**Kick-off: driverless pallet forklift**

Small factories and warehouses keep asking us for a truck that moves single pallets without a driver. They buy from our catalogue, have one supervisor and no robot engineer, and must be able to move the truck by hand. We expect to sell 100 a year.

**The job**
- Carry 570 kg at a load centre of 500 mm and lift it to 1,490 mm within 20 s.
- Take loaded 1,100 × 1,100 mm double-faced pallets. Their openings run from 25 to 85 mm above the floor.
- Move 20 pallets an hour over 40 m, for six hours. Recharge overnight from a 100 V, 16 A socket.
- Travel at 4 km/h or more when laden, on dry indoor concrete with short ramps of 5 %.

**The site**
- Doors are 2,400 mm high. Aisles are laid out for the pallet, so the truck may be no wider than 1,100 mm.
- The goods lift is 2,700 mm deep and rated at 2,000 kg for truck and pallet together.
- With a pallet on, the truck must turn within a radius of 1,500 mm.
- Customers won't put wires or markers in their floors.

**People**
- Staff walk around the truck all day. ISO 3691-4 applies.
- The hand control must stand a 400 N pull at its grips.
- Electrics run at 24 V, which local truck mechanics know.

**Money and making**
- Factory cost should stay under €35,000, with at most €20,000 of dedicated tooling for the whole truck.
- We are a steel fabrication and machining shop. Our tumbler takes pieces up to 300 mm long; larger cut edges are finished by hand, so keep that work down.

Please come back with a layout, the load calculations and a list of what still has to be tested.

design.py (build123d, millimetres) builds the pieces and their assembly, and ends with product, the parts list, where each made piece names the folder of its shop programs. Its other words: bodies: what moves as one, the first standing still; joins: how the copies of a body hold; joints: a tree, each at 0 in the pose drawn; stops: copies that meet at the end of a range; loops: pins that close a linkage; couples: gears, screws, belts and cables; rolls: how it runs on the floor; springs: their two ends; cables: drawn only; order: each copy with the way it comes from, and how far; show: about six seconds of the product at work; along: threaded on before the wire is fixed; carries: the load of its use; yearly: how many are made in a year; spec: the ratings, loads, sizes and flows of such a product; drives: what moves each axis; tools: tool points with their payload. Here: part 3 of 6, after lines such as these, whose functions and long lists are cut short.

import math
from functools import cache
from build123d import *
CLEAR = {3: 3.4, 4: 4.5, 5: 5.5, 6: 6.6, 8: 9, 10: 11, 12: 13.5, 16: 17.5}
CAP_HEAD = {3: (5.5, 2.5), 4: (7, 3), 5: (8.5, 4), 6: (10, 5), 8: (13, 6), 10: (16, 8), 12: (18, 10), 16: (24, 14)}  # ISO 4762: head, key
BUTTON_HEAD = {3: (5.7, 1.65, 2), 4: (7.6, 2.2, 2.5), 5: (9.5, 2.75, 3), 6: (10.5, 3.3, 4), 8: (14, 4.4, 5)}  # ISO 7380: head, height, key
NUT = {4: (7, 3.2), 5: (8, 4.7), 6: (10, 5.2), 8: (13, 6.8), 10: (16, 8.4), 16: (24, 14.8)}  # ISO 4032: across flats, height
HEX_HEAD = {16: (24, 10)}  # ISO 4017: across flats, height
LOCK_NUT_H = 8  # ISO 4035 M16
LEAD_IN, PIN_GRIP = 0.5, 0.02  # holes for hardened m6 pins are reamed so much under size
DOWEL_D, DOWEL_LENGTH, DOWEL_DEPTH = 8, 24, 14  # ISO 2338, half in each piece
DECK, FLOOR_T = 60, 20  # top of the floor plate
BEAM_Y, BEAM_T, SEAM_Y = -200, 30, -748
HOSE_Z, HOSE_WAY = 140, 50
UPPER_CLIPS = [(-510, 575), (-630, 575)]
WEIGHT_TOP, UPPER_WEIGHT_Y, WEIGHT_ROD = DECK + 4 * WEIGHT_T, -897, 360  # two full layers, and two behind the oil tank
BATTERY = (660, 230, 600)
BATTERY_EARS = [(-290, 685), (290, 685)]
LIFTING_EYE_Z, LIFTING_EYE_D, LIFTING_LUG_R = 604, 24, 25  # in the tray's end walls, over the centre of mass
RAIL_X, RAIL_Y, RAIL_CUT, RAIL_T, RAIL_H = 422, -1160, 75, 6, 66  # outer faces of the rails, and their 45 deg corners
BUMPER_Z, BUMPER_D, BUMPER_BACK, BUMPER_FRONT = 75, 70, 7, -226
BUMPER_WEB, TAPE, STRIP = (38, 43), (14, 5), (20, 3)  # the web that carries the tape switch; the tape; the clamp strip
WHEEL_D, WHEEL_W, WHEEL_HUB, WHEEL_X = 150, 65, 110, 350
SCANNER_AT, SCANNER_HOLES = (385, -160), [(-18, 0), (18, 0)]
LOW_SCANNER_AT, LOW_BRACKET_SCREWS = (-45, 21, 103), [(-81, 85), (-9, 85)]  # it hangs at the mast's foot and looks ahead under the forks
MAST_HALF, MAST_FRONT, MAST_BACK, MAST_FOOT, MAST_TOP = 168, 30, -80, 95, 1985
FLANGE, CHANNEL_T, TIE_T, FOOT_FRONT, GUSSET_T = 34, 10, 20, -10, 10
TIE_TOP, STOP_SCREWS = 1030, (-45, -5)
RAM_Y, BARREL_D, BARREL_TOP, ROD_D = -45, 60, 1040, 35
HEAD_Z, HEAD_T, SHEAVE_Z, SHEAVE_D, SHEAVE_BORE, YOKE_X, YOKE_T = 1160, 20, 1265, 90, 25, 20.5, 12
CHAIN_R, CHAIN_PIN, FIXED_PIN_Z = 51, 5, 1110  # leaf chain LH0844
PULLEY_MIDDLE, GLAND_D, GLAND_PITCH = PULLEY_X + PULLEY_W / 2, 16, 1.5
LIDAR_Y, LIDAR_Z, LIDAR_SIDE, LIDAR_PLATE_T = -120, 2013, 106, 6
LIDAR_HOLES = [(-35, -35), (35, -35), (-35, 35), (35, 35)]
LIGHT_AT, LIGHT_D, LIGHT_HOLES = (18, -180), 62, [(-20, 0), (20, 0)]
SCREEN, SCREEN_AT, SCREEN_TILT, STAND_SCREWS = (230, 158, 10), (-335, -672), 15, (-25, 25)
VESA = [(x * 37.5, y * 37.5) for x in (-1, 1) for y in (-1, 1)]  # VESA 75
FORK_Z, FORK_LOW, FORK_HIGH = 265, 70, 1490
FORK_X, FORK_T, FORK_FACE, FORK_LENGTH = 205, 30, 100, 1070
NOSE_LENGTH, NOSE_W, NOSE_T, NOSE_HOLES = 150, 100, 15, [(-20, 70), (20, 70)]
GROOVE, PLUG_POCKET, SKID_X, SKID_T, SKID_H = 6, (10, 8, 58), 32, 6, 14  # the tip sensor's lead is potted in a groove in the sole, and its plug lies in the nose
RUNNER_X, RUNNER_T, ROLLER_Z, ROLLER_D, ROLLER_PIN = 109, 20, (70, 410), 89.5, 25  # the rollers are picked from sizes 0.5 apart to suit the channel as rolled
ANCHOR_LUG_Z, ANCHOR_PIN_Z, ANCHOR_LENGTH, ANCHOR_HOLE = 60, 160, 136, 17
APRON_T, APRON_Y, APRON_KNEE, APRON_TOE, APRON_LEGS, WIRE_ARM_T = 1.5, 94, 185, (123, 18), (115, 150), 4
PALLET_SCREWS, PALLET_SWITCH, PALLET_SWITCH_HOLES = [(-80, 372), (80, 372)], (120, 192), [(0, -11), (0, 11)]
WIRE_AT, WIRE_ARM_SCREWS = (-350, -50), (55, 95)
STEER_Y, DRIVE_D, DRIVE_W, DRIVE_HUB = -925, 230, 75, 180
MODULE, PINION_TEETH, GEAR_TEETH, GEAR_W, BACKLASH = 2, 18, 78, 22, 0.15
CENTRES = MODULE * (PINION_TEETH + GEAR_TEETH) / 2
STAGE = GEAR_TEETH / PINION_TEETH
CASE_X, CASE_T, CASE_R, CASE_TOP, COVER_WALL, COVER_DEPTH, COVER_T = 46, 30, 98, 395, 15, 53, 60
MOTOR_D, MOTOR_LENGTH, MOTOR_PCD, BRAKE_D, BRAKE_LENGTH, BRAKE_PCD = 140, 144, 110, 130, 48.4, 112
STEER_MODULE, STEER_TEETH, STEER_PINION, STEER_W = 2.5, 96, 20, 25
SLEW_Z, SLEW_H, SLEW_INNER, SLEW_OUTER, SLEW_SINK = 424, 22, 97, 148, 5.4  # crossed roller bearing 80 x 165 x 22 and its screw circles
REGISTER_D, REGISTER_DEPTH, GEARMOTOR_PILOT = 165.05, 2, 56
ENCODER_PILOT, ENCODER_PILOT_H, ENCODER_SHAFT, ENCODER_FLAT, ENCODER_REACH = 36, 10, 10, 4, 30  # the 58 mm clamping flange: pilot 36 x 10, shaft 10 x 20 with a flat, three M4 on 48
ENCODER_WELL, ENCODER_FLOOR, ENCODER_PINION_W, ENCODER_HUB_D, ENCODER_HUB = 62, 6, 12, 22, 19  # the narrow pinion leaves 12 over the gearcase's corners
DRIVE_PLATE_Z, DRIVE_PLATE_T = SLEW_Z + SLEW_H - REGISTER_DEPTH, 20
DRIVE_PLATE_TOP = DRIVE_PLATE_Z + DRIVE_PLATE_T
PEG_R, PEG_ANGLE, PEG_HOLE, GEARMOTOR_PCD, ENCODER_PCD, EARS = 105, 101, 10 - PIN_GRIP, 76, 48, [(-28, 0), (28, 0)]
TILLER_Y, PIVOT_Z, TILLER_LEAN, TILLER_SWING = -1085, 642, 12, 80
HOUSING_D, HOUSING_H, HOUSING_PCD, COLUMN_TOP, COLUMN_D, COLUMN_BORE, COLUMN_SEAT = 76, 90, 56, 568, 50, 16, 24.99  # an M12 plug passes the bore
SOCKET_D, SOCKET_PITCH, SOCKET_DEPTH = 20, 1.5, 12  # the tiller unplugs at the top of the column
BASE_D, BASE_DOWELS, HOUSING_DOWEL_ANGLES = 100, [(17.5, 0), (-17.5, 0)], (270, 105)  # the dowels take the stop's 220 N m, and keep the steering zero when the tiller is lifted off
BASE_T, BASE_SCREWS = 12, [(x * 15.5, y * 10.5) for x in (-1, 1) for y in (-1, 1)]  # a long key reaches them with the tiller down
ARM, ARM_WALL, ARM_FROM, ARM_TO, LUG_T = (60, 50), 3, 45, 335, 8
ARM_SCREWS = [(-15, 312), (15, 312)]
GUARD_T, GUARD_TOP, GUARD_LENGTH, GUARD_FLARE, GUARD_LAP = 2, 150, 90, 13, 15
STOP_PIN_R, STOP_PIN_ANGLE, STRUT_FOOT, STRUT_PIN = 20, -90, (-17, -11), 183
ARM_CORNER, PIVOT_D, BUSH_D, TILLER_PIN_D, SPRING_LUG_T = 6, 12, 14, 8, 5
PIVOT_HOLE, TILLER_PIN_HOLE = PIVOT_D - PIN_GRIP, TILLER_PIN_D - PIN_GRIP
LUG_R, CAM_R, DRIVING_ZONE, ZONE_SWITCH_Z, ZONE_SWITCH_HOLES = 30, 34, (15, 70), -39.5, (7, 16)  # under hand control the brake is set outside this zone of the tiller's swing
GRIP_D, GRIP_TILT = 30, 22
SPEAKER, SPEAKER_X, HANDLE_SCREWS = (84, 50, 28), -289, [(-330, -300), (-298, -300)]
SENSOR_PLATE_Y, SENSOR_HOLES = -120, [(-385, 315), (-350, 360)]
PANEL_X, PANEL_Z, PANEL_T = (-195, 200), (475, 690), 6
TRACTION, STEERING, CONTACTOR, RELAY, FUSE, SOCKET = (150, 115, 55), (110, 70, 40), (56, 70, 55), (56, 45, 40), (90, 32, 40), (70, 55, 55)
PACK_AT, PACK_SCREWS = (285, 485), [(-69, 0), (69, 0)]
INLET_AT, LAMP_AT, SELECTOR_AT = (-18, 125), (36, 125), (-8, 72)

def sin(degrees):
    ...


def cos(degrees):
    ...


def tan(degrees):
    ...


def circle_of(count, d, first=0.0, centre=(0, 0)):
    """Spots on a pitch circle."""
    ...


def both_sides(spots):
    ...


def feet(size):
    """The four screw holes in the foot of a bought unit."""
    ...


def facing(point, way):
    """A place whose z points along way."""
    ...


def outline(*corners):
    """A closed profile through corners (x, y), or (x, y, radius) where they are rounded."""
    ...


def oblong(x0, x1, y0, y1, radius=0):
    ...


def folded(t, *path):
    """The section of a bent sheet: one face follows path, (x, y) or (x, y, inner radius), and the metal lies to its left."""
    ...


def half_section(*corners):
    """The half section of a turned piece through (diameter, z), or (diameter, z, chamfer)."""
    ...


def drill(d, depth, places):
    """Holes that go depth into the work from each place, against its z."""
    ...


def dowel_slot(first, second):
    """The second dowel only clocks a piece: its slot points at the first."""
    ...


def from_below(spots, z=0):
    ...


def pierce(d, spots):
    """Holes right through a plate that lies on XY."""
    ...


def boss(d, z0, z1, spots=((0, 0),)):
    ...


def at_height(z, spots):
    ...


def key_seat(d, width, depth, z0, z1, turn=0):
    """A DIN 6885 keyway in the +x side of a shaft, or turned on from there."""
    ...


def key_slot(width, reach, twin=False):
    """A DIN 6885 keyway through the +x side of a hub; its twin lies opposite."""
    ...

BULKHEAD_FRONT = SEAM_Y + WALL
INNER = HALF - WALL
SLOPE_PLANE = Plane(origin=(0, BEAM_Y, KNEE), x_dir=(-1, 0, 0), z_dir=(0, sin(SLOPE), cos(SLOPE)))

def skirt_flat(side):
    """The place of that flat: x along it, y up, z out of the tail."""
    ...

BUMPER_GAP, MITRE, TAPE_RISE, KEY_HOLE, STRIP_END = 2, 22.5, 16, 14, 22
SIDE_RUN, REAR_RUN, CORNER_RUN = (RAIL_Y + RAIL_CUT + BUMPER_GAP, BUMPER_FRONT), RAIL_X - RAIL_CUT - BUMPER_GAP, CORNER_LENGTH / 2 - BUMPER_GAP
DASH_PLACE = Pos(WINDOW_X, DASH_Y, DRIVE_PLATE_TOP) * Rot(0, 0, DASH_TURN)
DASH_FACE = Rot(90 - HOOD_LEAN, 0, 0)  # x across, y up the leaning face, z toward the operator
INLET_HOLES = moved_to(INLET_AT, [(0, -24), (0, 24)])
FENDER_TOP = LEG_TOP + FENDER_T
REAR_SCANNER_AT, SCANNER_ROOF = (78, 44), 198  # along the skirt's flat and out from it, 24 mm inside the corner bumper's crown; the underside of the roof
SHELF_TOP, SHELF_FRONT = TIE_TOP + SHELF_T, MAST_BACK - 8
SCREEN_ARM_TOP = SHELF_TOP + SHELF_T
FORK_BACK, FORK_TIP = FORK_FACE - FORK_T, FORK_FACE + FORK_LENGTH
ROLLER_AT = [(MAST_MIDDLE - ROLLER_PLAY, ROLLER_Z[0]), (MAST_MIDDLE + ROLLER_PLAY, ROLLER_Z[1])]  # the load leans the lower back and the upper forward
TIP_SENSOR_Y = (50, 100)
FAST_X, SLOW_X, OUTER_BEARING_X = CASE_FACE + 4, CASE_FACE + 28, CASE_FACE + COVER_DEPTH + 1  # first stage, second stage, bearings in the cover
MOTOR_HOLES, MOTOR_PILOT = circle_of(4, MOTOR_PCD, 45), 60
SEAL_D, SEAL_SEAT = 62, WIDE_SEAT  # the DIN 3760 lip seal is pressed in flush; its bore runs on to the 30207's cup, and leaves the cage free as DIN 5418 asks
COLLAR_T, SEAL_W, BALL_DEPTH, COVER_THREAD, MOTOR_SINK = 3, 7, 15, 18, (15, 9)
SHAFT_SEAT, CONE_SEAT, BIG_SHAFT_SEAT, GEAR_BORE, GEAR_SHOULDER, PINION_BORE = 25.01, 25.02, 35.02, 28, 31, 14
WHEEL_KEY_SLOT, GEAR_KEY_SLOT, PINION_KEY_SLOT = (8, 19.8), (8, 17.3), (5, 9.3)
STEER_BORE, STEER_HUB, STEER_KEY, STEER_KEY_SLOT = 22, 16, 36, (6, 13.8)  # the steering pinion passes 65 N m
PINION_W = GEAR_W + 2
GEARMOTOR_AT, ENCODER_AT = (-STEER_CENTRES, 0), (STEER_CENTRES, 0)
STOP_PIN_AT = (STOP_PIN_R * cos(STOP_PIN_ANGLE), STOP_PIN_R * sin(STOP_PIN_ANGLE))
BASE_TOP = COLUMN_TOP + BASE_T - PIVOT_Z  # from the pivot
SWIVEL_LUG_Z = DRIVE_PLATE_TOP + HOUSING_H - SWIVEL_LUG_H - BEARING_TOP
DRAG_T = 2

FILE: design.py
def make_tiller_base():
    with BuildPart() as base:
        boss(BASE_D, 0, BASE_T)
        pierce(CLEAR[6], BASE_SCREWS)
        pierce(COLUMN_BORE, [(0, 0)])
        pierce(DOWEL_D, BASE_DOWELS[:1])
        extrude(dowel_slot(*BASE_DOWELS), amount=BASE_T, mode=Mode.SUBTRACT)
    return base.part


def make_tiller_cheek():
    with BuildPart() as cheek:
        extrude(outline((-34, BASE_TOP), (28, BASE_TOP), (28, 28, 26), (-34, 28, 30)), amount=LUG_T)
        pierce(PIVOT_HOLE, [(0, 0)])
        pierce(TILLER_PIN_HOLE, [STOP_PIN_AT])
        pierce(10, [STRUT_FOOT])  # the gas spring's pin goes in through it
        pierce(CLEAR[3], [(y, ZONE_SWITCH_Z) for y in ZONE_SWITCH_HOLES])
    return cheek.part


def make_spring_lug():
    y, z = STRUT_FOOT
    with BuildPart() as lug:
        extrude(outline((y - 10, BASE_TOP), (y + 9, BASE_TOP), (y + 9, z + 9.5, 9.5), (y - 10, z + 9.5, 9.5)), amount=SPRING_LUG_T)
        pierce(TILLER_PIN_HOLE, [STRUT_FOOT])
    return lug.part


def make_tiller_lug():
    """The stop pin runs in its curved slot; its lobe covers the switch below while the tiller is in the driving zone."""
    first, last = (TILLER_LEAN - 90 - swing for swing in DRIVING_ZONE)
    with BuildPart() as lug:
        with BuildSketch():
            add(outline((0, 0), *((2 * CAM_R * cos(angle), 2 * CAM_R * sin(angle)) for angle in (last, first))))
            Circle(CAM_R, mode=Mode.INTERSECT)
            Circle(LUG_R)
            add(oblong(-18, 18, 0, 100, 4))
            SlotArc(Edge.make_circle(STOP_PIN_R, start_angle=360 + STOP_PIN_ANGLE + TILLER_LEAN - TILLER_SWING + 0.4, end_angle=360 + STOP_PIN_ANGLE + TILLER_LEAN - 0.4), 8.3, mode=Mode.SUBTRACT)
        extrude(amount=LUG_T)
        pierce(BUSH_D, [(0, 0)])
    return lug.part


ARM_SCREW_PLACES = [facing((x, -ARM[1] / 2, z), (0, -1, 0)) for x, z in ARM_SCREWS]


def make_tiller_arm():
    x, y = ARM[0] / 2, ARM[1] / 2
    with BuildPart() as arm:
        extrude(Plane.XY.offset(ARM_FROM) * oblong(-x, x, -y, y, ARM_CORNER), amount=ARM_TO - ARM_FROM)
        extrude(oblong(ARM_WALL - x, x - ARM_WALL, ARM_WALL - y, y - ARM_WALL, ARM_CORNER - ARM_WALL), amount=ARM_TO, mode=Mode.SUBTRACT)
        drill(TILLER_PIN_HOLE, ARM[0], [facing((x, 0, STRUT_PIN), (1, 0, 0))])
        drill(CLEAR[6], ARM_WALL, ARM_SCREW_PLACES)
    return arm.part


def make_tiller_guard():
    """A flared shroud on the arm's back, over the hinge."""
    x, y = ARM[0] / 2, ARM[1] / 2
    slope = Plane(origin=(0, -y, GUARD_TOP), x_dir=(1, 0, 0), z_dir=(0, sin(GUARD_FLARE), cos(GUARD_FLARE)))
    with BuildPart() as guard:
        extrude(slope * folded(GUARD_T, (x, ARM[1]), (x, 0, GUARD_T), (-x, 0, GUARD_T), (-x, ARM[1])), amount=GUARD_LENGTH, dir=-slope.z_dir)
        split(bisect_by=Plane.XZ.offset(y - GUARD_LAP))
    return guard.part


# ---------------------------------------------------------------- Standard parts
def hexagon(across_flats):
    return outline(*circle_of(6, across_flats / cos(30)))


@cache
def make_screw(standard, d, length):
    with BuildPart() as screw:
        if standard == "ISO4762":
            (head, key), high = CAP_HEAD[d], d
            revolve(half_section((0, -length), (d, -length, d / 12), (d, 0), (head, 0), (head, high, d / 10), (0, high)), Axis.Z)
        elif standard == "ISO4017":
            key, high = HEX_HEAD[d]
            revolve(half_section((0, -length), (d, -length, 0.6), (d, 0), (0, 0)), Axis.Z)
            extrude(hexagon(key), amount=high)
            return screw.part
        else:
            head, high, key = BUTTON_HEAD[d]
            revolve(Plane.XZ * outline((0, -length), (d / 2, -length), (d / 2, 0), (head / 2, 0), (head / 2, high, 0.8 * high), (0, high)), Axis.Z)
        extrude(Plane.XY.offset(high) * hexagon(key), amount=-0.55 * high, mode=Mode.SUBTRACT)
    return screw.part


@cache
def make_nut(d, high=None):
    with BuildPart() as nut:
        extrude(hexagon(NUT[d][0]), amount=high or NUT[d][1])
        pierce(d, [(0, 0)])
    return nut.part


@cache
def make_ring(bore, outside, width, inner_edge=0, outer_edge=0):
    """A spacer, a bush or one ring of a bearing."""
    with BuildPart() as ring:
        revolve(Plane.XZ * outline((bore / 2, 0, inner_edge), (outside / 2, 0, outer_edge), (outside / 2, width, outer_edge), (bore / 2, width, inner_edge)), Axis.Z)
    return ring.part


@cache
def make_pin(d, length):
    with BuildPart() as pin:
        revolve(half_section((0, 0), (d, 0, d / 10), (d, length, d / 10), (0, length)), Axis.Z)
    return pin.part


@cache
def make_circlip(inside, outside, t):
    with BuildPart() as clip:
        add(make_ring(inside, outside, t))
        extrude(oblong(-2.5, 2.5, -outside, 0), amount=t, mode=Mode.SUBTRACT)
    return clip.part


@cache
def make_key(width, high, length):
    """DIN 6885 A."""
    with BuildPart() as key:
        with BuildSketch():
            SlotOverall(length, width)
        extrude(amount=high)
        chamfer([edge for face in key.faces().filter_by(Axis.Z) for edge in face.edges()], 0.3)
    return key.part


# bore, outside, width, cone's width, cup's width, corner, roller's diameter, rollers, their lean, the apex and their distance from it
TAPER_30207 = (35, 72, 18.25, 17, 15, 1.5, 8.7, 17, 11.931, -117.359, 129.395)
TAPER_30205 = (25, 52, 16.25, 15, 13, 1, 6.3, 16, 11.921, -82.886, 93.196)
TAPER_ANGLE = 13.856


def make_taper_cup(bore, outside, width, cone_width, cup_width, corner, roller, count, lean, apex, reach):
    race = [0.04 + (z - apex) * tan(TAPER_ANGLE) for z in (0, cup_width)]
    with BuildPart() as cup:
        revolve(Plane.XZ * outline((race[0], 0), (outside / 2, 0, corner), (outside / 2, cup_width), (race[1], cup_width)), Axis.Z)
    return cup.part


def make_taper_cone(bore, outside, width, cone_width, cup_width, corner, roller, count, lean, apex, reach):
    taper, long, low, high = TAPER_ANGLE - lean, 0.68 * cone_width, width - 0.87 * cone_width, width - 0.19 * cone_width
    r_low, r_high = ((z - apex) * tan(lean - taper) + 0.05 for z in (low, high))
    cage, flare = (bore + outside) / 4 + 0.2 * roller, 0.41 * cone_width * tan(lean)
    with BuildPart() as cone:
        with Locations((0, 0, (low + high) / 2)):
            Cone(cage - flare, cage + flare, 0.82 * cone_width)
            Cone(cage - flare - 0.12 * roller, cage + flare - 0.12 * roller, 0.82 * cone_width, mode=Mode.SUBTRACT)
        with Locations(*(Rot(0, 0, 360 * k / count) * Pos(0, 0, apex) * Rot(0, lean, 0) * Pos(0, 0, reach) for k in range(count))):
            Cone((reach - long / 2) * tan(taper), (reach + long / 2) * tan(taper), long)
        revolve(Plane.XZ * outline((bore / 2, width - cone_width), (r_low + 0.12 * roller, width - cone_width), (r_low + 0.12 * roller, low), (r_low, low), (r_high, high),
                                   (r_high + 0.35 * roller, high), (r_high + 0.35 * roller, width), (bore / 2, width, corner)), Axis.Z)
    return cone.part

def make_slew_ring(bore, outside, pcd):
    """One ring of the crossed roller bearing, counterbored from the top."""
    with BuildPart() as ring:
        add(make_ring(bore, outside, SLEW_H, 1, 1))
        pierce(CLEAR[5], circle_of(10, pcd))
        drill(9.5, SLEW_SINK, at_height(SLEW_H, circle_of(10, pcd)))
    return ring.part


WAVE_T, WAVE_ROOM, WAVE_PRELOAD = 0.8, SWIVEL_LUG_Z - DRAG_T - 2, 0.2


def make_wave_spring():
    rise = (WAVE_ROOM + WAVE_PRELOAD - WAVE_T) / 2
    edges = [Edge.make_spline([(d / 2 * cos(a), d / 2 * sin(a), rise * (1 + sin(3 * a + 180))) for a in range(0, 360, 10)], periodic=True) for d in (42, 50)]
    with BuildPart() as spring:
        add(Solid.extrude(Face.make_surface_from_curves(*edges), (0, 0, WAVE_T)))
    return spring.part


def make_shaft_seal():
    with BuildPart() as seal:
        revolve(half_section((35, 4), (38, 1.5), (38, 0), (SEAL_D, 0), (SEAL_D, SEAL_W), (SEAL_D - 3, SEAL_W), (SEAL_D - 3, 2), (41, 2), (39, 6), (35, 6)), Axis.Z)
    return seal.part


def make_hub_cap():
    with BuildPart() as cap:
        revolve(half_section((0, -1.5), (60, -1.5), (60, -8), (62.3, -8, 0.5), (62.3, 0, 0.5), (0, 0)), Axis.Z)
    return cap.part


def make_layshaft_cap():
    with BuildPart() as cap:
        revolve(half_section((0, 0), (52, 0, 0.5), (52, SEAL_W, 0.8), (48, SEAL_W), (48, 1.5), (0, 1.5)), Axis.Z)
    return cap.part


def make_tyre(hub, outside, width):
    with BuildPart() as tyre:
        revolve(Plane.XZ * outline((hub / 2, 0), (outside / 2, 2, 7), (outside / 2, width - 2, 7), (hub / 2, width)), Axis.Z)
    return tyre.part


def make_standoff():
    with BuildPart() as post:
        extrude(hexagon(5.5), amount=10)
        boss(3, -5.5, 0)
        drill(3, 7, [(0, 0, 10)])
    return post.part


CONDUIT_D, CLIP_RISE, CLIP_OUT = 18, 17, 10.2


def make_p_clip():
    with BuildPart() as clip:
        extrude(oblong(-6, 6, -7, CLIP_RISE, 1), amount=1.2)
        with Locations(facing((0, CLIP_RISE, CLIP_OUT), (1, 0, 0))):
            Cylinder(CLIP_OUT, 12)
            Cylinder(CONDUIT_D / 2 + 0.1, 12, mode=Mode.SUBTRACT)
        pierce(CLEAR[5], [(0, 0)])
    return clip.part


@cache
def make_grommet(bore, hole, wall):
    flange = hole + (3 if hole < 30 else 6)
    with BuildPart() as grommet:
        revolve(half_section((bore, -3), (flange, -3, 1), (flange, 0), (hole, 0), (hole, wall), (flange, wall), (flange, wall + 3, 1), (bore, wall + 3)), Axis.Z)
    return grommet.part


def make_cable_gland():
    with BuildPart() as gland:
        revolve(half_section((0, -8), (GLAND_D, -8, 0.8), (GLAND_D, 22, 2), (0, 22)), Axis.Z)
        extrude(hexagon(20), amount=4)
        extrude(Plane.XY.offset(8) * hexagon(20), amount=10)
        pierce(9.5, [(0, 0)])
    return gland.part


def make_earth_lug():
    with BuildPart() as lug:
        extrude(oblong(-6, 6, -6, 12, 5), amount=1)
        with Locations(facing((0, 14, 2.8), (0, 1, 0))):
            Cylinder(2.8, 10)
        pierce(6.4, [(0, 0)])
    return lug.part


def make_clamp_knob():
    """Its M10 stud bears on the fork shaft at z = 0."""
    with BuildPart() as knob:
        revolve(Plane.XZ * outline((0, 0), (5, 0), (5, 22), (13, 22), (13, 44, 3), (6, 44), (6, 54), (15, 56, 3), (15, 72, 7), (0, 72)), Axis.Z)
    return knob.part


def make_lid_knob():
    with BuildPart() as knob:
        revolve(Plane.XZ * outline((0, -12), (4, -12), (4, 0), (8, 0), (8, 6), (13, 7, 1.5), (13, 15, 3), (0, 15)), Axis.Z)
    return knob.part


def make_box_handle():
    (left, y), (right, _) = HANDLE_SCREWS
    with BuildPart() as handle:
        with BuildLine(Plane.XZ.offset(-y)) as bow:
            FilletPolyline((left, 0), (left, 22), (right, 22), (right, 0), radius=8)
        with BuildSketch(Plane(bow.line @ 0, z_dir=bow.line % 0)):
            Circle(3.5)
        sweep()
        drill(4, 9, from_below(HANDLE_SCREWS))
    return handle.part


def make_weight_rod():
    with BuildPart() as rod:
        revolve(half_section((0, -WEIGHT_ROD), (16, -WEIGHT_ROD, 0.6), (16, 0), (0, 0)), Axis.Z)
    return rod.part


def make_filler_plug():
    with BuildPart() as plug:
        revolve(half_section((0, -7), (12, -7, 0.8), (12, 0), (18, 0), (18, 4, 0.5), (0, 4)), Axis.Z)
        extrude(Plane.XY.offset(4) * hexagon(6), amount=-5, mode=Mode.SUBTRACT)
    return plug.part


# ---------------------------------------------------------------- Motors, brake, encoders and hydraulics
MOTOR_PINION_Z = FAST_X - 1 - CASE_X
BRAKE_HOLES, GEARMOTOR_HOLES, ENCODER_HOLES = circle_of(3, BRAKE_PCD), circle_of(4, GEARMOTOR_PCD, 45), circle_of(3, ENCODER_PCD)
MOTOR_GLANDS, GLAND_TOP, ENCODER_PLUGS = (-21, 0, 21), 96, [(0, -12), (0, 12)]


def pinion_end(d, groove, z, length, key):
    """A shaft end from its shoulder at z, with the circlip's groove (diameter, width) and the keyway (width, depth) for a pinion."""
    end, (floor, width) = z + length, groove
    revolve(half_section((0, z), (d, z), (d, end), (floor, end), (floor, end + width), (d, end + width), (d, end + 3, 0.5), (0, end + 3)), Axis.Z)
    key_seat(d, *key, z + 2, end - 2)


def make_traction_motor():
    with BuildPart() as motor:
        revolve(half_section((20.2, 3), (MOTOR_PILOT - 0.03, 3, 0.5), (MOTOR_PILOT - 0.03, 0), (MOTOR_D, 0, 2), (MOTOR_D, -18), (MOTOR_D - 6, -18), (MOTOR_D - 6, 20 - MOTOR_LENGTH), (MOTOR_D, 20 - MOTOR_LENGTH), (MOTOR_D, -MOTOR_LENGTH, 3),
                             (20.2, -MOTOR_LENGTH), (20.2, 20 - MOTOR_LENGTH), (81, 20 - MOTOR_LENGTH), (81, -18), (20.2, -18)), Axis.Z)
        extrude(Plane.YZ.offset(60) * oblong(-33, 33, -CASE_X - 14, -CASE_X + 14, 4), amount=20)  # lead box, under the steering axis
        with Locations(*(facing((80, y, -CASE_X), (1, 0, 0)) for y in MOTOR_GLANDS)):
            Cylinder(9, GLAND_TOP - 80, align=(Align.CENTER, Align.CENTER, Align.MIN))  # a gland grips each flying lead
        drill(8, 15, at_height(0, MOTOR_HOLES))
        drill(6, 15, [facing((x, y, -MOTOR_LENGTH), (0, 0, -1)) for x, y in BRAKE_HOLES])
    return motor.part


def make_traction_rotor():
    with BuildPart() as rotor:
        boss(20, -MOTOR_LENGTH + 1, MOTOR_PINION_Z)
        boss(80, 20.5 - MOTOR_LENGTH, -18.5)
        boss(14, -MOTOR_LENGTH - 74, -MOTOR_LENGTH + 1)
        key_seat(14, 5, 3, -MOTOR_LENGTH - 21, -MOTOR_LENGTH - 1)
        pinion_end(PINION_BORE, (13.4, 1.1), MOTOR_PINION_Z, PINION_W, (5, 3))
    return rotor.part


def make_brake_body():
    with BuildPart() as brake:
        revolve(half_section((44, 9.1), (BRAKE_D, 9.1), (BRAKE_D, 16), (BRAKE_D - 3, 16), (BRAKE_D - 3, 17), (BRAKE_D, 17), (BRAKE_D, BRAKE_LENGTH, 1), (44, BRAKE_LENGTH)), Axis.Z)
        boss(12, 0, 10, BRAKE_HOLES)
        revolve(half_section((BRAKE_D + 2, 18), (BRAKE_D + 8, 18), (BRAKE_D + 8, 28), (BRAKE_D + 2, 28)), Axis.Z, -180)  # the hand release's yoke; its lever points to the rear
        with Locations(facing((0, 0, 23), (1, 0, 0))):
            Cylinder(4, BRAKE_D + 12)
        with Locations(facing((0, -BRAKE_D / 2 - 2, 23), (0, -1, 0))):
            Cylinder(4, 33, align=(Align.CENTER, Align.CENTER, Align.MIN))
        with Locations((0, -BRAKE_D / 2 - 35, 23)):
            Sphere(8)
        pierce(CLEAR[6], BRAKE_HOLES)
        pierce(44, [(0, 0)])
        drill(4, 10, at_height(BRAKE_LENGTH, EARS))
    return brake.part


def make_brake_disc():
    with BuildPart() as disc:
        revolve(half_section((14, 0.1), (95, 0.1), (95, 9), (40, 9), (40, 22), (14, 22)), Axis.Z)
        key_slot(*PINION_KEY_SLOT)
    return disc.part


def make_hollow_encoder():
    """The housing of a hollow-shaft encoder, with two ears."""
    with BuildPart() as encoder:
        extrude(oblong(-33, 33, -5, 5, 4), amount=2)
        boss(42, 0, 17)
        pierce(26.2, [(0, 0)])
        pierce(CLEAR[4], EARS)
    return encoder.part


COLLAR_Z = 21


def make_encoder_hub(bore):
    with BuildPart() as hub:
        boss(26, 1, 17.5)
        boss(bore + 12, 17.5, COLLAR_Z + 4)
        pierce(bore, [(0, 0)])
        drill(4, 7, [facing((bore / 2 + 6, 0, COLLAR_Z), (1, 0, 0))])
    return hub.part


@cache
def make_set_screw(d, length):
    with BuildPart() as screw:
        revolve(half_section((0, -length), (d, -length, 0.7), (d, 0), (0, 0)), Axis.Z)
        extrude(hexagon(d / 2), amount=-0.6 * d, mode=Mode.SUBTRACT)
    return screw.part


PINION_DROP = DRIVE_PLATE_TOP - CASE_TOP - STEER_W + 0.5  # from the top of the drive plate down to the steering pinions


def make_steering_gearmotor():
    with BuildPart() as motor:
        revolve(half_section((30.2, 4), (GEARMOTOR_PILOT - 0.03, 4, 0.5), (GEARMOTOR_PILOT - 0.03, 0), (90, 0, 1), (90, -85, 2), (80, -85), (80, -205, 4), (60, -205), (60, -225, 3), (0, -225), (0, -30), (30.2, -30)), Axis.Z)
        drill(6, 14, at_height(0, GEARMOTOR_HOLES))
    return motor.part


def make_gearmotor_shaft():
    shoulder = PINION_DROP - STEER_HUB
    with BuildPart() as shaft:
        boss(30, -29.9, shoulder)
        pinion_end(STEER_BORE, (21, 1.3), shoulder, STEER_HUB + PINION_W, (6, 3.5))
    return shaft.part


def make_encoder_shaft():
    with BuildPart() as shaft:
        revolve(half_section((0, -19.9), (ENCODER_SHAFT, -19.9), (ENCODER_SHAFT, ENCODER_REACH, LEAD_IN), (0, ENCODER_REACH)), Axis.Z)
        extrude(Plane.XY.offset(ENCODER_REACH) * oblong(ENCODER_FLAT, ENCODER_SHAFT, -ENCODER_SHAFT, ENCODER_SHAFT), amount=-18, mode=Mode.SUBTRACT)
    return shaft.part


def make_steering_encoder():
    bore, pilot = ENCODER_SHAFT + 0.2, ENCODER_PILOT - 0.03
    with BuildPart() as encoder:
        revolve(half_section((bore, ENCODER_PILOT_H), (pilot, ENCODER_PILOT_H, 0.5), (pilot, 0), (58, 0, 1), (58, -52, 2), (0, -52), (0, -20), (bore, -20)), Axis.Z)
        boss(12, -64, -52, ENCODER_PLUGS)
        drill(4, 8, at_height(0, ENCODER_HOLES))
    return encoder.part


def make_home_switch():
    with BuildPart() as switch:
        revolve(half_section((0, -22), (12, -22, 0.5), (12, 25), (9, 25), (9, 36), (0, 36)), Axis.Z)
        extrude(hexagon(17), amount=4)
    return switch.part


STROKE = (FORK_HIGH - FORK_LOW) / 2
ROD_OUT = (FORK_Z - FORK_LOW) / 2
ROD_LENGTH = 860


def make_cylinder_barrel():
    high, floor = BARREL_TOP - MAST_FOOT, HEAD_Z - ROD_OUT - ROD_LENGTH - MAST_FOOT
    gland = floor + 40 + STROKE
    with BuildPart() as barrel:
        revolve(half_section((0, 0), (BARREL_D, 0, 1), (BARREL_D, high, 2), (ROD_D + 0.1, high), (ROD_D + 0.1, gland), (50, gland), (50, floor), (0, floor)), Axis.Z)
        drill(12, 26, [facing((0, 0, 0), (0, 0, -1))])
        drill(16.7, 14, [facing((0, -BARREL_D / 2, HOSE_Z - MAST_FOOT), (0, -1, 0))])  # G3/8 port with the hose-burst valve
    return barrel.part


def make_cylinder_rod():
    with BuildPart() as rod:
        boss(ROD_D, -ROD_LENGTH, 0)
        boss(49.9, -ROD_LENGTH, 40 - ROD_LENGTH)
        drill(12, 26, [(0, 0, 0)])
    return rod.part


PACK_FLANGE, PACK_OUT, PACK_HALF = 16, 74, 35  # the foot; from the bulkhead to the pack's upright axis; half the block's height
PACK_HOLES = [(x * 50, y * 50) for x in (-1, 1) for y in (-1, 1)]
PACK_FACES = [Pos(0, side * PACK_HALF, PACK_OUT) * Rot(-90 * side, 0, 0) for side in (1, -1)]

GAUGE_PORT = facing((-58, 15, 100), (-1, 0, 0))
PRESSURE_PORT, PORT_D, PORT_PITCH = Plane(origin=(58, 0, 115), x_dir=(0, -1, 0), z_dir=(1, 0, 0)).location, 16.662, 1.337  # G3/8; its x points down
ELBOW_OUT, ELBOW_DROP, VALVE_X, VALVE_END = 20, 75, -25, PACK_OUT + 125


def make_pump_block():
    with BuildPart() as block:
        extrude(oblong(-58, 58, -PACK_HALF, PACK_HALF, 3), amount=PACK_OUT + 58)
        extrude(oblong(-80, 80, -20, 20, 4), amount=PACK_FLANGE)
        boss(36, PACK_OUT + 58, VALVE_END - 20, [(VALVE_X, 0)])  # the lowering valve's coil
        boss(14, VALVE_END - 20, VALVE_END, [(VALVE_X, 0)])  # its hand override, which takes the pull cable
        drill(PORT_D, 14, [PRESSURE_PORT])
        pierce(CLEAR[8], PACK_SCREWS)
        drill(6, 14, [face * Pos(*spot) for face in PACK_FACES for spot in PACK_HOLES])
        drill(12, 14, [GAUGE_PORT])
    return block.part


def make_hose_elbow():
    with BuildPart() as elbow:
        revolve(half_section((0, -12), (PORT_D, -12, 1), (PORT_D, 0), (16, 0), (16, ELBOW_OUT + 8, 2), (0, ELBOW_OUT + 8)), Axis.Z)
        extrude(hexagon(22), amount=7)
        revolve(facing((0, 0, ELBOW_OUT), (1, 0, 0)) * half_section((0, 0), (14, 0), (14, ELBOW_DROP - 35), (22, ELBOW_DROP - 35, 1), (22, ELBOW_DROP, 1), (0, ELBOW_DROP)), Axis((0, 0, ELBOW_OUT), (1, 0, 0)))
    return elbow.part


PULL_STUB = 22


def make_lowering_pull():
    """The knob's end of the pull cable; it screws into the bulkhead."""
    with BuildPart() as pull:
        revolve(Plane.XZ * outline((0, -PULL_STUB), (5, -PULL_STUB), (5, 12), (3, 12), (3, 26), (11, 30, 2), (11, 40, 4), (0, 40)), Axis.Z)
        extrude(hexagon(17), amount=5)
    return pull.part


def make_pressure_sensor():
    with BuildPart() as sensor:
        revolve(half_section((0, -10), (12, -10, 0.8), (12, 0), (19, 0), (19, 34, 1), (12, 34), (12, 46), (0, 46)), Axis.Z)
        extrude(hexagon(19), amount=9)
    return sensor.part


CAN_FLANGE = 8
TANK_X, TANK_HALF, TANK_LENGTH, TANK_FLUTE = (-77, 58), 64, 205, 43  # it stands off centre, clear of the hose; z runs down from the block and y to the rear
FILLER_D, FILLER_X, FILLER_OUT, FILLER_DROP, BREATHER_D, BREATHER_H = 28, 20, 95, 24, 36, 14  # the cap is reached with the hood off


def can_flange():
    extrude(oblong(-58, 58, -58, 58, 8), amount=CAN_FLANGE)
    pierce(CLEAR[6], PACK_HOLES)


def make_pump_motor():
    with BuildPart() as motor:
        can_flange()
        revolve(half_section((0, CAN_FLANGE), (114, CAN_FLANGE), (114, 160, 5), (0, 160)), Axis.Z)
        boss(10, 160, 174, [(-25, 0), (25, 0)])
    return motor.part


def make_oil_tank():
    """Its corners are fluted for the key that reaches the flange's screws; the neck at its back carries the filler and breather cap."""
    with BuildPart() as tank:
        can_flange()
        with BuildSketch(Plane.XY.offset(CAN_FLANGE)) as plan:
            add(oblong(*TANK_X, -TANK_FLUTE, TANK_FLUTE))
            Rectangle(2 * TANK_FLUTE, 2 * TANK_HALF)
            fillet(plan.vertices(), 7)
        extrude(amount=TANK_LENGTH - CAN_FLANGE)
        fillet(tank.faces().sort_by(Axis.Z)[-1].edges(), 5)
        with BuildLine(Plane.YZ.offset(FILLER_X), mode=Mode.PRIVATE) as neck:
            FilletPolyline((TANK_HALF, FILLER_DROP), (FILLER_OUT, FILLER_DROP), (FILLER_OUT, 0), radius=16)
        sweep(Face(Wire.make_circle(FILLER_D / 2, Plane(neck.line @ 0, z_dir=neck.line % 0))), neck.line)
        boss(BREATHER_D, -BREATHER_H, 0, [(FILLER_X, FILLER_OUT)])
    return tank.part


STRUT_TOP = (STRUT_PIN * sin(TILLER_LEAN), STRUT_PIN * cos(TILLER_LEAN))
STRUT_LENGTH = math.dist(STRUT_FOOT, STRUT_TOP)


def make_gas_spring_rod():
    """Along z from the lower eye, whose pin lies along x."""
    with BuildPart() as rod:
        extrude(Plane.YZ * oblong(-7.5, 7.5, -7.5, 12, 7.5), amount=4, both=True)
        boss(8, 8, 130)
        drill(8.1, 8, [facing((4, 0, 0), (1, 0, 0))])
    return rod.part


def make_gas_spring_tube():
    with BuildPart() as tube:
        extrude(Plane.YZ * oblong(-7.5, 7.5, STRUT_LENGTH - 18, STRUT_LENGTH + 7.5, 7.5), amount=4, both=True)
        revolve(half_section((8.1, 95), (18, 95, 1.5), (18, STRUT_LENGTH - 13, 3), (0, STRUT_LENGTH - 13), (0, STRUT_LENGTH - 20), (8.1, STRUT_LENGTH - 20)), Axis.Z)
        drill(8.1, 8, [facing((4, 0, STRUT_LENGTH), (1, 0, 0))])
    return tube.part


# ---------------------------------------------------------------- Tiller head; about the top of the arm, with z upright
HEAD_HALF, WING_AT = 34, (-66, 264)
HEAD_SCREW_WELLS, HEAD_KEY_AT, HORN_KEY_AT = [*both_sides([(19, -45, 80), (15, -42, 32)]), (0, -80, 175)], (-12, 42), (-43, 275)


def make_belly_button():
    with BuildPart() as button:
        extrude(Plane.YZ * outline((-72, 296), (-84, 314, 14), (-122, 300, 20), (-116, 252, 10), (-100, 252)), amount=HEAD_HALF + 1, both=True)
        fillet([edge for face in button.faces().filter_by(Axis.X) for edge in face.edges()], 7)
    return button.part


def make_tiller_head():
    edge = 29 * tan(TILLER_LEAN)
    grip = Plane(origin=(0, -20, 133), x_dir=(1, 0, 0), z_dir=(0, -cos(GRIP_TILT), -sin(GRIP_TILT)))
    socket = Rot(-TILLER_LEAN, 0, 0)
    with BuildPart() as head:
        extrude(Plane.YZ * outline((29, -edge), (24, 70, 200), (8, 160, 200), (-22, 252, 50), (-70, 304, 22), (-110, 262, 14), (-104, 218, 40), (-56, 150, 90), (-33, 70, 120), (-29, edge)), amount=HEAD_HALF, both=True)
        fillet([e for face in head.faces().filter_by(Axis.X) for e in face.edges() if e.center().Z > 20], 9)
        for side in (-1, 1):  # the two loop grips
            with BuildLine(grip, mode=Mode.PRIVATE) as loop:
                FilletPolyline((side * 20, 0), (side * 162, 0), (side * 194, 112), (side * 82, 112), radius=38)
            sweep(Face(Wire.make_circle(GRIP_D / 2, Plane(loop.line @ 0, z_dir=loop.line % 0))), loop.line)
            with Locations(Location(grip.from_local_coords((side * 82, 112)), (0, 90, 0))):
                Sphere(GRIP_D / 2 - 0.05)
        extrude(socket * oblong(-26.8, 26.8, -21.8, 21.8, 4), amount=-45)
        drill(18, 60, [socket * Pos(0, 6, 15)])
        drill(6, 17, [socket * Pos(0, 0, -ARM_TO) * place for place in ARM_SCREW_PLACES])
        drill(8, 22, [facing(spot, (0, -1, 0)) for spot in HEAD_SCREW_WELLS])
        with BuildSketch(Plane.YZ.offset(HEAD_HALF)), Locations(HEAD_KEY_AT):  # the key switch, and its key
            Circle(9)
        extrude(amount=4)
        extrude(Plane.XZ.offset(-HEAD_KEY_AT[0]) * Pos(HEAD_HALF, HEAD_KEY_AT[1]) * outline((0, -4), (10, -4), (14, -11, 4), (30, -11, 6), (30, 11, 6), (14, 11, 4), (10, 4), (0, 4)), amount=1.2, both=True)
        extrude(Plane(origin=(0, *HORN_KEY_AT), x_dir=(1, 0, 0), z_dir=(0, 52, 48)) * oblong(-16, 16, -10, 10, 6), amount=3, both=True)  # the horn's key
        add(make_belly_button(), mode=Mode.SUBTRACT)
    return head.part


def make_tiller_socket():
    with BuildPart() as socket:
        revolve(half_section((0, -SOCKET_DEPTH), (SOCKET_D, -SOCKET_DEPTH, 0.8), (SOCKET_D, -0.5), (15, -0.5), (15, BASE_T, 0.5), (12, BASE_T), (12, BASE_T - 8), (0, BASE_T - 8)), Axis.Z)
    return socket.part


PLUG_OUTLET = (24, 13)


def make_tiller_plug():  # it stands clear above the tiller's base, where two fingers pull it from the front
    with BuildPart() as plug:
        revolve(half_section((0, -8), (12, -8, 0.5), (12, 0), (14.5, 0), (14.5, 21, 1), (0, 21)), Axis.Z)
        with Locations(facing((0, *PLUG_OUTLET), (0, 1, 0))):
            Cylinder(6.5, PLUG_OUTLET[0], align=(Align.CENTER, Align.CENTER, Align.MAX))
    return plug.part


def make_zone_switch():
    """It lies against the cheek and looks up from its rear end."""
    with BuildPart() as switch:
        extrude(oblong(-4, 21, -4, 4, 0.5), amount=-8)
        drill(3, 8, [(y, 0, 0) for y in ZONE_SWITCH_HOLES])
    return switch.part


def make_throttle_wing():
    with BuildPart() as wing:
        extrude(outline((-26, -20, 8), (4, -24, 14), (30, 6, 8), (-4, 24, 16), (-26, 10, 12)), amount=14, both=True)
        fillet([edge for face in wing.faces().filter_by(Axis.Z) for edge in face.edges()], 5)
    return wing.part


# ---------------------------------------------------------------- Sensors, lamps and controls
def make_lidar_base():
    half = LIDAR_SIDE / 2
    with BuildPart() as base:
        extrude(oblong(-half, half, -half, half, 12), amount=30)
        with Locations(*(facing((x, -half - 6, 16), (0, 1, 0)) for x in (-20, 20))):
            Cylinder(7, 14)  # M12 plugs
        drill(5, 10, [facing((x, y, 0), (0, 0, -1)) for x, y in LIDAR_HOLES])
    return base.part


def make_lidar_housing():
    half = LIDAR_SIDE / 2
    with BuildPart() as housing:
        extrude(Plane.XY.offset(30) * oblong(-half, half, -half, half, 12), amount=25, taper=12)
    return housing.part


def make_lidar_window():
    with BuildPart() as window:
        revolve(half_section((0, 55), (66, 55), (72, 110), (0, 110)), Axis.Z)
    return window.part


def make_lidar_cap():
    with BuildPart() as cap:
        revolve(half_section((0, 110), (78, 110), (78, 117, 3), (0, 117)), Axis.Z)
    return cap.part


def make_safety_scanner():
    """It stands or hangs on its foot; the window is the band at 36 to 62."""
    with BuildPart() as scanner:
        extrude(oblong(-25, 25, -25, 25, 7), amount=36)
        drill(4, 11, [facing((x, y, 0), (0, 0, -1)) for x, y in SCANNER_HOLES])
    return scanner.part


def make_scanner_window():
    with BuildPart() as window:
        revolve(half_section((0, 36), (48, 36), (43, 62), (0, 62)), Axis.Z)
    return window.part


def make_scanner_cap():
    with BuildPart() as cap:
        revolve(half_section((0, 62), (45, 62), (45, 70, 2), (0, 70)), Axis.Z)
    return cap.part


def make_limit_switch():
    """It is screwed on through its foot; the plunger points along +y."""
    with BuildPart() as switch:
        extrude(oblong(-16, 16, -10, 30, 3), amount=66)
        with Locations(facing((0, 43.5, 58), (0, 1, 0))):
            Cylinder(4, 30)
        drill(4, 11, [facing((x, 0, 0), (0, 0, -1)) for x in (-11, 11)])
    return switch.part


def make_pallet_switch():
    with BuildPart() as switch:
        extrude(oblong(-10, 10, -18, 18, 3), amount=16)
        boss(8, 16, APRON_Y - FORK_BACK - 0.5)
        pierce(CLEAR[4], PALLET_SWITCH_HOLES)
    return switch.part


def make_fork_tip_sensor():
    with BuildPart() as sensor:
        extrude(oblong(-29, 29, *TIP_SENSOR_Y, 10), amount=1 - SKID_H)
        pierce(CLEAR[4], NOSE_HOLES)
        drill(8, 5, [facing((x, y, -13), (0, 0, -1)) for x, y in NOSE_HOLES])
    return sensor.part


DRAW_WIRE_Z = 335


def make_draw_wire_encoder():
    """At the height of the drum's axis, in the plane of its bracket."""
    with BuildPart() as drum:
        extrude(Plane.YZ.offset(-400) * oblong(0, 90, -42, 42, 8), amount=65)
        revolve(facing((-400, 45, 0), (-1, 0, 0)) * half_section((0, 0), (70, 0), (70, 8), (58, 8), (58, 52, 4), (0, 52)), Axis((0, 45, 0), (1, 0, 0)))
        with Locations((WIRE_AT[0], WIRE_AT[1] - SENSOR_PLATE_Y, 48)):
            Cylinder(7, 14)
        drill(5, 10, [facing((x, 0, z - DRAW_WIRE_Z), (0, -1, 0)) for x, z in SENSOR_HOLES])
    return drum.part


def make_pallet_camera():
    span = abs(UPPER_CLIPS[1][0] - UPPER_CLIPS[0][0]) / 2
    with BuildPart() as camera:
        extrude(oblong(-span - 8, span + 8, -20, 20, 6), amount=3)
        extrude(oblong(-48, 48, -32, 32, 10), amount=48)
        drill(20, 3, at_height(48, [(-24, 0), (24, 0)]))
        pierce(CLEAR[5], [(-span, 0), (span, 0)])
    return camera.part


def make_screen():
    wide, high, t = SCREEN
    with BuildPart() as screen:
        extrude(oblong(-wide / 2, wide / 2, -high / 2, high / 2, 8), amount=t)
        extrude(Plane.XY.offset(t) * oblong(6.5 - wide / 2, wide / 2 - 6.5, 6.5 - high / 2, high / 2 - 6.5), amount=-1, mode=Mode.SUBTRACT)
        drill(4, 7, [facing((x, y, 0), (0, 0, -1)) for x, y in VESA])
    return screen.part


def make_screen_glass():
    wide, high, t = SCREEN
    with BuildPart() as glass:
        extrude(Plane.XY.offset(t) * oblong(8 - wide / 2, wide / 2 - 8, 8 - high / 2, high / 2 - 8), amount=-1)
    return glass.part


LIGHT_BASE, LIGHT_TIER = 88, 40


def make_light_base():
    with BuildPart() as base:
        boss(LIGHT_D, 0, LIGHT_BASE)
        drill(4, 13, [facing((x, y, 0), (0, 0, -1)) for x, y in LIGHT_HOLES])
    return base.part


@cache
def make_light_tier(high):
    with BuildPart() as tier:
        revolve(half_section((0, 0), (LIGHT_D, 0, 1), (LIGHT_D, high, 1), (0, high)), Axis.Z)
    return tier.part


def make_aerial():
    with BuildPart() as aerial:
        revolve(Plane.XZ * outline((0, -10), (3, -10), (3, 0), (7, 0), (7, 22), (5, 26), (4, 108, 3), (0, 108)), Axis.Z)
    return aerial.part


@cache
def make_panel_body(d, collar, high, deep):
    """A lamp, switch or gauge for a round panel hole; the collar seats on z = 0."""
    with BuildPart() as body:
        revolve(half_section((0, -deep), (d, -deep, 1), (d, 0), (collar, 0), (collar, high, 1), (0, high)), Axis.Z)
    return body.part


def make_stop_mushroom():
    with BuildPart() as head:
        revolve(Plane.XZ * outline((0, 11), (11, 11), (11, 24), (22, 28, 2), (22, 42, 6), (0, 42)), Axis.Z)
    return head.part


def make_selector_knob():
    with BuildPart() as knob:
        boss(24, 6, 9)
        extrude(Plane.XY.offset(9) * oblong(-14, 14, -4, 4, 3), amount=8)
    return knob.part


def make_charging_inlet():
    with BuildPart() as inlet:
        extrude(oblong(-26, 26, -31, 31, 6), amount=4)
        boss(33, -25, 8)
        drill(27, 18, [(0, 0, 8)])
        boss(3, -10, 3, circle_of(3, 14, 90))
        pierce(CLEAR[4], [(x - INLET_AT[0], y - INLET_AT[1]) for x, y in INLET_HOLES])
    return inlet.part


def make_hole_plug():
    with BuildPart() as plug:
        revolve(half_section((0, -8), (18.3, -8, 1), (18.3, 0), (24, 0), (22, 2), (0, 2)), Axis.Z)
    return plug.part


# ---------------------------------------------------------------- Battery and electrical units
FOOT_T = 3
BATTERY_CELLS = [(x * 106, y * 110) for x in (-2.5, -1.5, -0.5, 0.5, 1.5, 2.5) for y in (-0.5, 0.5)]
BATTERY_AT = (0, BULKHEAD_FRONT + BATTERY[1] / 2, DECK)


def make_battery_tray():
    (wide, deep, high), floor = BATTERY, BATTERY_AT[2]
    with BuildPart() as tray:
        extrude(oblong(-wide / 2, wide / 2, -deep / 2, deep / 2, 4), amount=high)
        extrude(Plane.XY.offset(4) * oblong(4 - wide / 2, wide / 2 - 4, 4 - deep / 2, deep / 2 - 4), amount=high, mode=Mode.SUBTRACT)
        for x, z in BATTERY_EARS:
            extrude(Plane.XZ.offset(deep / 2) * oblong(x - 22, x + 22, high - 20, z - floor + 20, 8), amount=-4)
            drill(CLEAR[10], 4, [facing((x, 4 - deep / 2, z - floor), (0, 1, 0))])
        for x in (-wide / 2, wide / 2 - 4):
            r = LIFTING_LUG_R
            extrude(Plane.YZ.offset(x) * outline((-r, high - 10), (r, high - 10), (r, LIFTING_EYE_Z + r, r), (-r, LIFTING_EYE_Z + r, r)), amount=4)
            drill(LIFTING_EYE_D, 4, [facing((x + 4, 0, LIFTING_EYE_Z), (1, 0, 0))])
    return tray.part


def make_battery_cells():
    top = BATTERY[2] - 15
    with BuildPart() as cells:
        with BuildSketch(Plane.XY.offset(4)):
            Rectangle(BATTERY[0] - 24, BATTERY[1] - 10)
        extrude(amount=top - 10)
        with BuildSketch(Plane.XY.offset(top - 6)):
            with Locations(*BATTERY_CELLS):
                Rectangle(102, 106)
        extrude(amount=6)
        boss(30, top, top + 14, BATTERY_CELLS)  # relief valves
        with BuildSketch(Plane.XY.offset(top)):  # insulating covers over the links that put the cells in series, and boots on the two end poles
            with Locations(*((x + 53, y + 30) for x, y in BATTERY_CELLS if x < 250 and (x, y) != (-53, -55))):
                SlotCenterToCenter(42, 22)
            with Locations((-297, 30), (297, 30)):
                SlotCenterToCenter(110, 22, rotation=90)
            with Locations((-21, -25), (21, -25)):
                Circle(12)
        extrude(amount=18)
    return cells.part


@cache
def make_unit(size, studs=(), fins=0):
    """A cased electrical unit on a foot with four holes, with terminal studs or cooling fins on its face."""
    wide, high, deep = size
    with BuildPart() as unit:
        extrude(oblong(-wide / 2, wide / 2, -high / 2, high / 2, 3), amount=FOOT_T)
        extrude(oblong(12 - wide / 2, wide / 2 - 12, -high / 2, high / 2, 3), amount=deep)
        if studs:
            boss(9, deep, deep + 14, studs)
        if fins:
            with Locations((0, 0, deep)), GridLocations((wide - 24) / (fins + 1), 1, fins, 1):
                Box(6, high, 16, mode=Mode.SUBTRACT)
        pierce(CLEAR[4] if deep < 80 else CLEAR[5], feet(size))
    return unit.part


TRACTION_STUDS = ((45, 40), (45, -35), (-45, -35), (-20, -35), (5, -35))  # B-, B+, U, V, W
CONTACTOR_STUDS, FUSE_STUDS, BRANCH_STUDS = ((0, 20), (0, -20)), ((-22, 0), (22, 0)), ((-22, 8), (0, -8), (22, 8))


RELAY_STUDS, DRIVE_FUSE_STUDS = ((0, 12), (0, -12)), ((0, 9), (-9, -8), (9, -8))
PLUG_FACE, PLUG_IN, PLUG_OUT = (40, 30), 30, 65


def make_battery_socket():
    with BuildPart() as socket:
        add(make_unit(SOCKET))
        with BuildSketch(Plane.XY.offset(SOCKET[2])):
            RectangleRounded(*PLUG_FACE, 4)
        extrude(amount=-PLUG_IN, mode=Mode.SUBTRACT)
    return socket.part


def make_battery_plug():
    """It stays on the battery's leads, and is pulled out by the grip on its top."""
    wide, high = PLUG_FACE
    with BuildPart() as plug:
        with BuildSketch():
            RectangleRounded(wide, high, 4)
        extrude(amount=-PLUG_IN)
        extrude(oblong(-wide / 2 - 6, wide / 2 + 6, -high / 2 - 2, high / 2 + 2, 5), amount=PLUG_OUT)
        extrude(Plane.XY.offset(20) * oblong(-wide / 2, wide / 2, 0, high / 2 + 20, 6), amount=12)
    return plug.part


def make_horn():
    with BuildPart() as horn:
        revolve(Plane.XZ * outline((0, -9), (3, -9), (3, 0), (18, 0), (18, 14), (40, 16), (40, 32, 6), (0, 34)), Axis.Z)
    return horn.part


# ---------------------------------------------------------------- Places
def upright_at(x):
    """The place of a plate drawn in (y, z), whose thickness runs from x to the right."""
    return Plane.YZ.offset(x).location


def pair_at(x, t):
    """Such a plate on the left and on the right, x from the middle."""
    return [upright_at(-x - t), upright_at(x)]


def across_at(y):
    """The place of a plate drawn in (x, z), whose thickness runs from y to the rear."""
    return Plane.XZ.offset(-y).location


def on_side(y, z):
    """A place inside the right side plate; its x points to the rear."""
    return Plane(origin=(INNER, y, z), x_dir=(0, -1, 0), z_dir=(-1, 0, 0)).location


def spots_on(place, spots, z=0.0):
    return [place * Pos(x, y, z) for x, y in spots]


def under(place, spots, z=0.0):
    return [place * Pos(x, y, z) * FLIP for x, y in spots]


def load_axle(x):
    return [facing((side * x, 0, WHEEL_D / 2), (side, 0, 0)) for side in SIDES]


def drive_axle(x, stage=0, turn=0.0):
    """A place on the wheel's shaft (0), the layshaft (1) or the motor's shaft (2); its x is up."""
    return Plane(origin=(x, STEER_Y, DRIVE_D / 2 + stage * CENTRES), x_dir=(0, 0, 1), z_dir=(1, 0, 0)).location * Rot(0, 0, turn)


def keyed(floor, z=0.0):
    """The place of a key whose seat lies floor from the shaft's axis."""
    return Pos(floor, 0, z) * Rot(0, 90, 0)


SIDES, FLIP, ORIGIN = (-1, 1), Rot(180, 0, 0), Location()
LAY_TURN = 180 / PINION_TEETH  # a gap of each pinion faces a tooth of its wheel
ROTOR_TURN = LAY_TURN * (1 - STAGE)

ON_SLOPE, ON_BULKHEAD, ON_PANEL = SLOPE_PLANE.location, across_at(SEAM_Y), across_at(SEAM_Y - PANEL_T)
CARRIAGE, SHEAVE = Pos(0, 0, FORK_Z), Pos(0, RAM_Y, SHEAVE_Z) * upright_at(0)
STEERING_AXIS, PLATE_UNDER, PLATE_OVER = Pos(0, STEER_Y, CASE_TOP), Pos(0, STEER_Y, DRIVE_PLATE_Z), Pos(0, STEER_Y, DRIVE_PLATE_TOP)
SLEW_TOP, PIVOT = Pos(0, STEER_Y, SLEW_Z + SLEW_H), Pos(0, TILLER_Y, PIVOT_Z)
TILLER = PIVOT * Rot(-TILLER_LEAN, 0, 0)
HEAD = TILLER * Pos(0, 0, ARM_TO) * Rot(TILLER_LEAN, 0, 0)
STRUT = PIVOT * Pos(0, *STRUT_FOOT) * Rot(-math.degrees(math.atan2(STRUT_TOP[0] - STRUT_FOOT[0], STRUT_TOP[1] - STRUT_FOOT[1])), 0, 0)
BRAKE = drive_axle(CASE_X - MOTOR_LENGTH, 2) * FLIP
MOTOR_ENCODER, TILLER_ENCODER = BRAKE * Pos(0, 0, BRAKE_LENGTH), Pos(0, TILLER_Y, DRIVE_PLATE_Z) * FLIP
GEARMOTOR, STEER_ENCODER = PLATE_OVER * Pos(*GEARMOTOR_AT) * FLIP, PLATE_UNDER * Pos(*ENCODER_AT, ENCODER_FLOOR) * FLIP
STEER_SHAFTS = [place * Rot(0, 0, 180 / STEER_PINION) for place in (GEARMOTOR, STEER_ENCODER)]
LIDAR, LIGHT, STAND = Pos(0, LIDAR_Y, LIDAR_Z), Pos(*LIGHT_AT, SHELF_TOP), Pos(*SCREEN_AT, SCREEN_ARM_TOP)
DASH = DASH_PLACE * DASH_FACE
SIDE_BUMPERS = [Plane(origin=(side * RAIL_X, 0, BUMPER_Z), x_dir=(0, 0, side), z_dir=(0, 1, 0)).location for side in SIDES]
REAR_BUMPER = Plane(origin=(0, RAIL_Y, BUMPER_Z), x_dir=(0, 0, 1), z_dir=(1, 0, 0)).location
CORNER_BUMPERS = [Plane(origin=(side * (RAIL_X - RAIL_CUT / 2), RAIL_Y + RAIL_CUT / 2, BUMPER_Z), x_dir=(0, 0, 1), z_dir=(1, side, 0)).location for side in SIDES]
ON_BUMPER_BACK = Pos(0, BUMPER_BACK + STRIP[1] / 2)
SIDE_TAPES, REAR_TAPE, CORNER_TAPES = [Pos(0, sum(SIDE_RUN) / 2, TAPE_RISE) * run for run in SIDE_BUMPERS], Pos(0, 0, TAPE_RISE) * REAR_BUMPER, [Pos(0, 0, TAPE_RISE) * run for run in CORNER_BUMPERS]
SCANNERS = [*(Pos(side * SCANNER_AT[0], SCANNER_AT[1], FENDER_TOP) for side in SIDES), *(skirt_flat(side) * Pos(side * REAR_SCANNER_AT[0], SCANNER_ROOF, REAR_SCANNER_AT[1]) * Rot(90, 0, 0) for side in SIDES),
            Pos(*LOW_SCANNER_AT) * FLIP]
ROLLERS = [CARRIAGE * facing((side * (RUNNER_X + RUNNER_T), y, z), (side, 0, 0)) for side in SIDES for y, z in ROLLER_AT]
FORKS = [CARRIAGE * upright_at(side * FORK_X) for side in SIDES]
NOSES = [CARRIAGE * Pos(side * FORK_X, FORK_TIP - NOSE_LENGTH, -NOSE_T) for side in SIDES]
ANCHORS = [Pos(0, RAM_Y + CHAIN_R, FORK_Z + ANCHOR_PIN_Z), Pos(0, RAM_Y - CHAIN_R, FIXED_PIN_Z)]
ANCHOR_NUTS = [Pos(0, RAM_Y + side * CHAIN_R, z) for side, top in ((1, FORK_Z + ANCHOR_LUG_Z + TIE_T), (-1, TIE_TOP)) for z in (top, top - TIE_T - NUT[16][1])]
LOCK_NUTS = [place * Pos(0, 0, -LOCK_NUT_H) for place in ANCHOR_NUTS[1::2]]
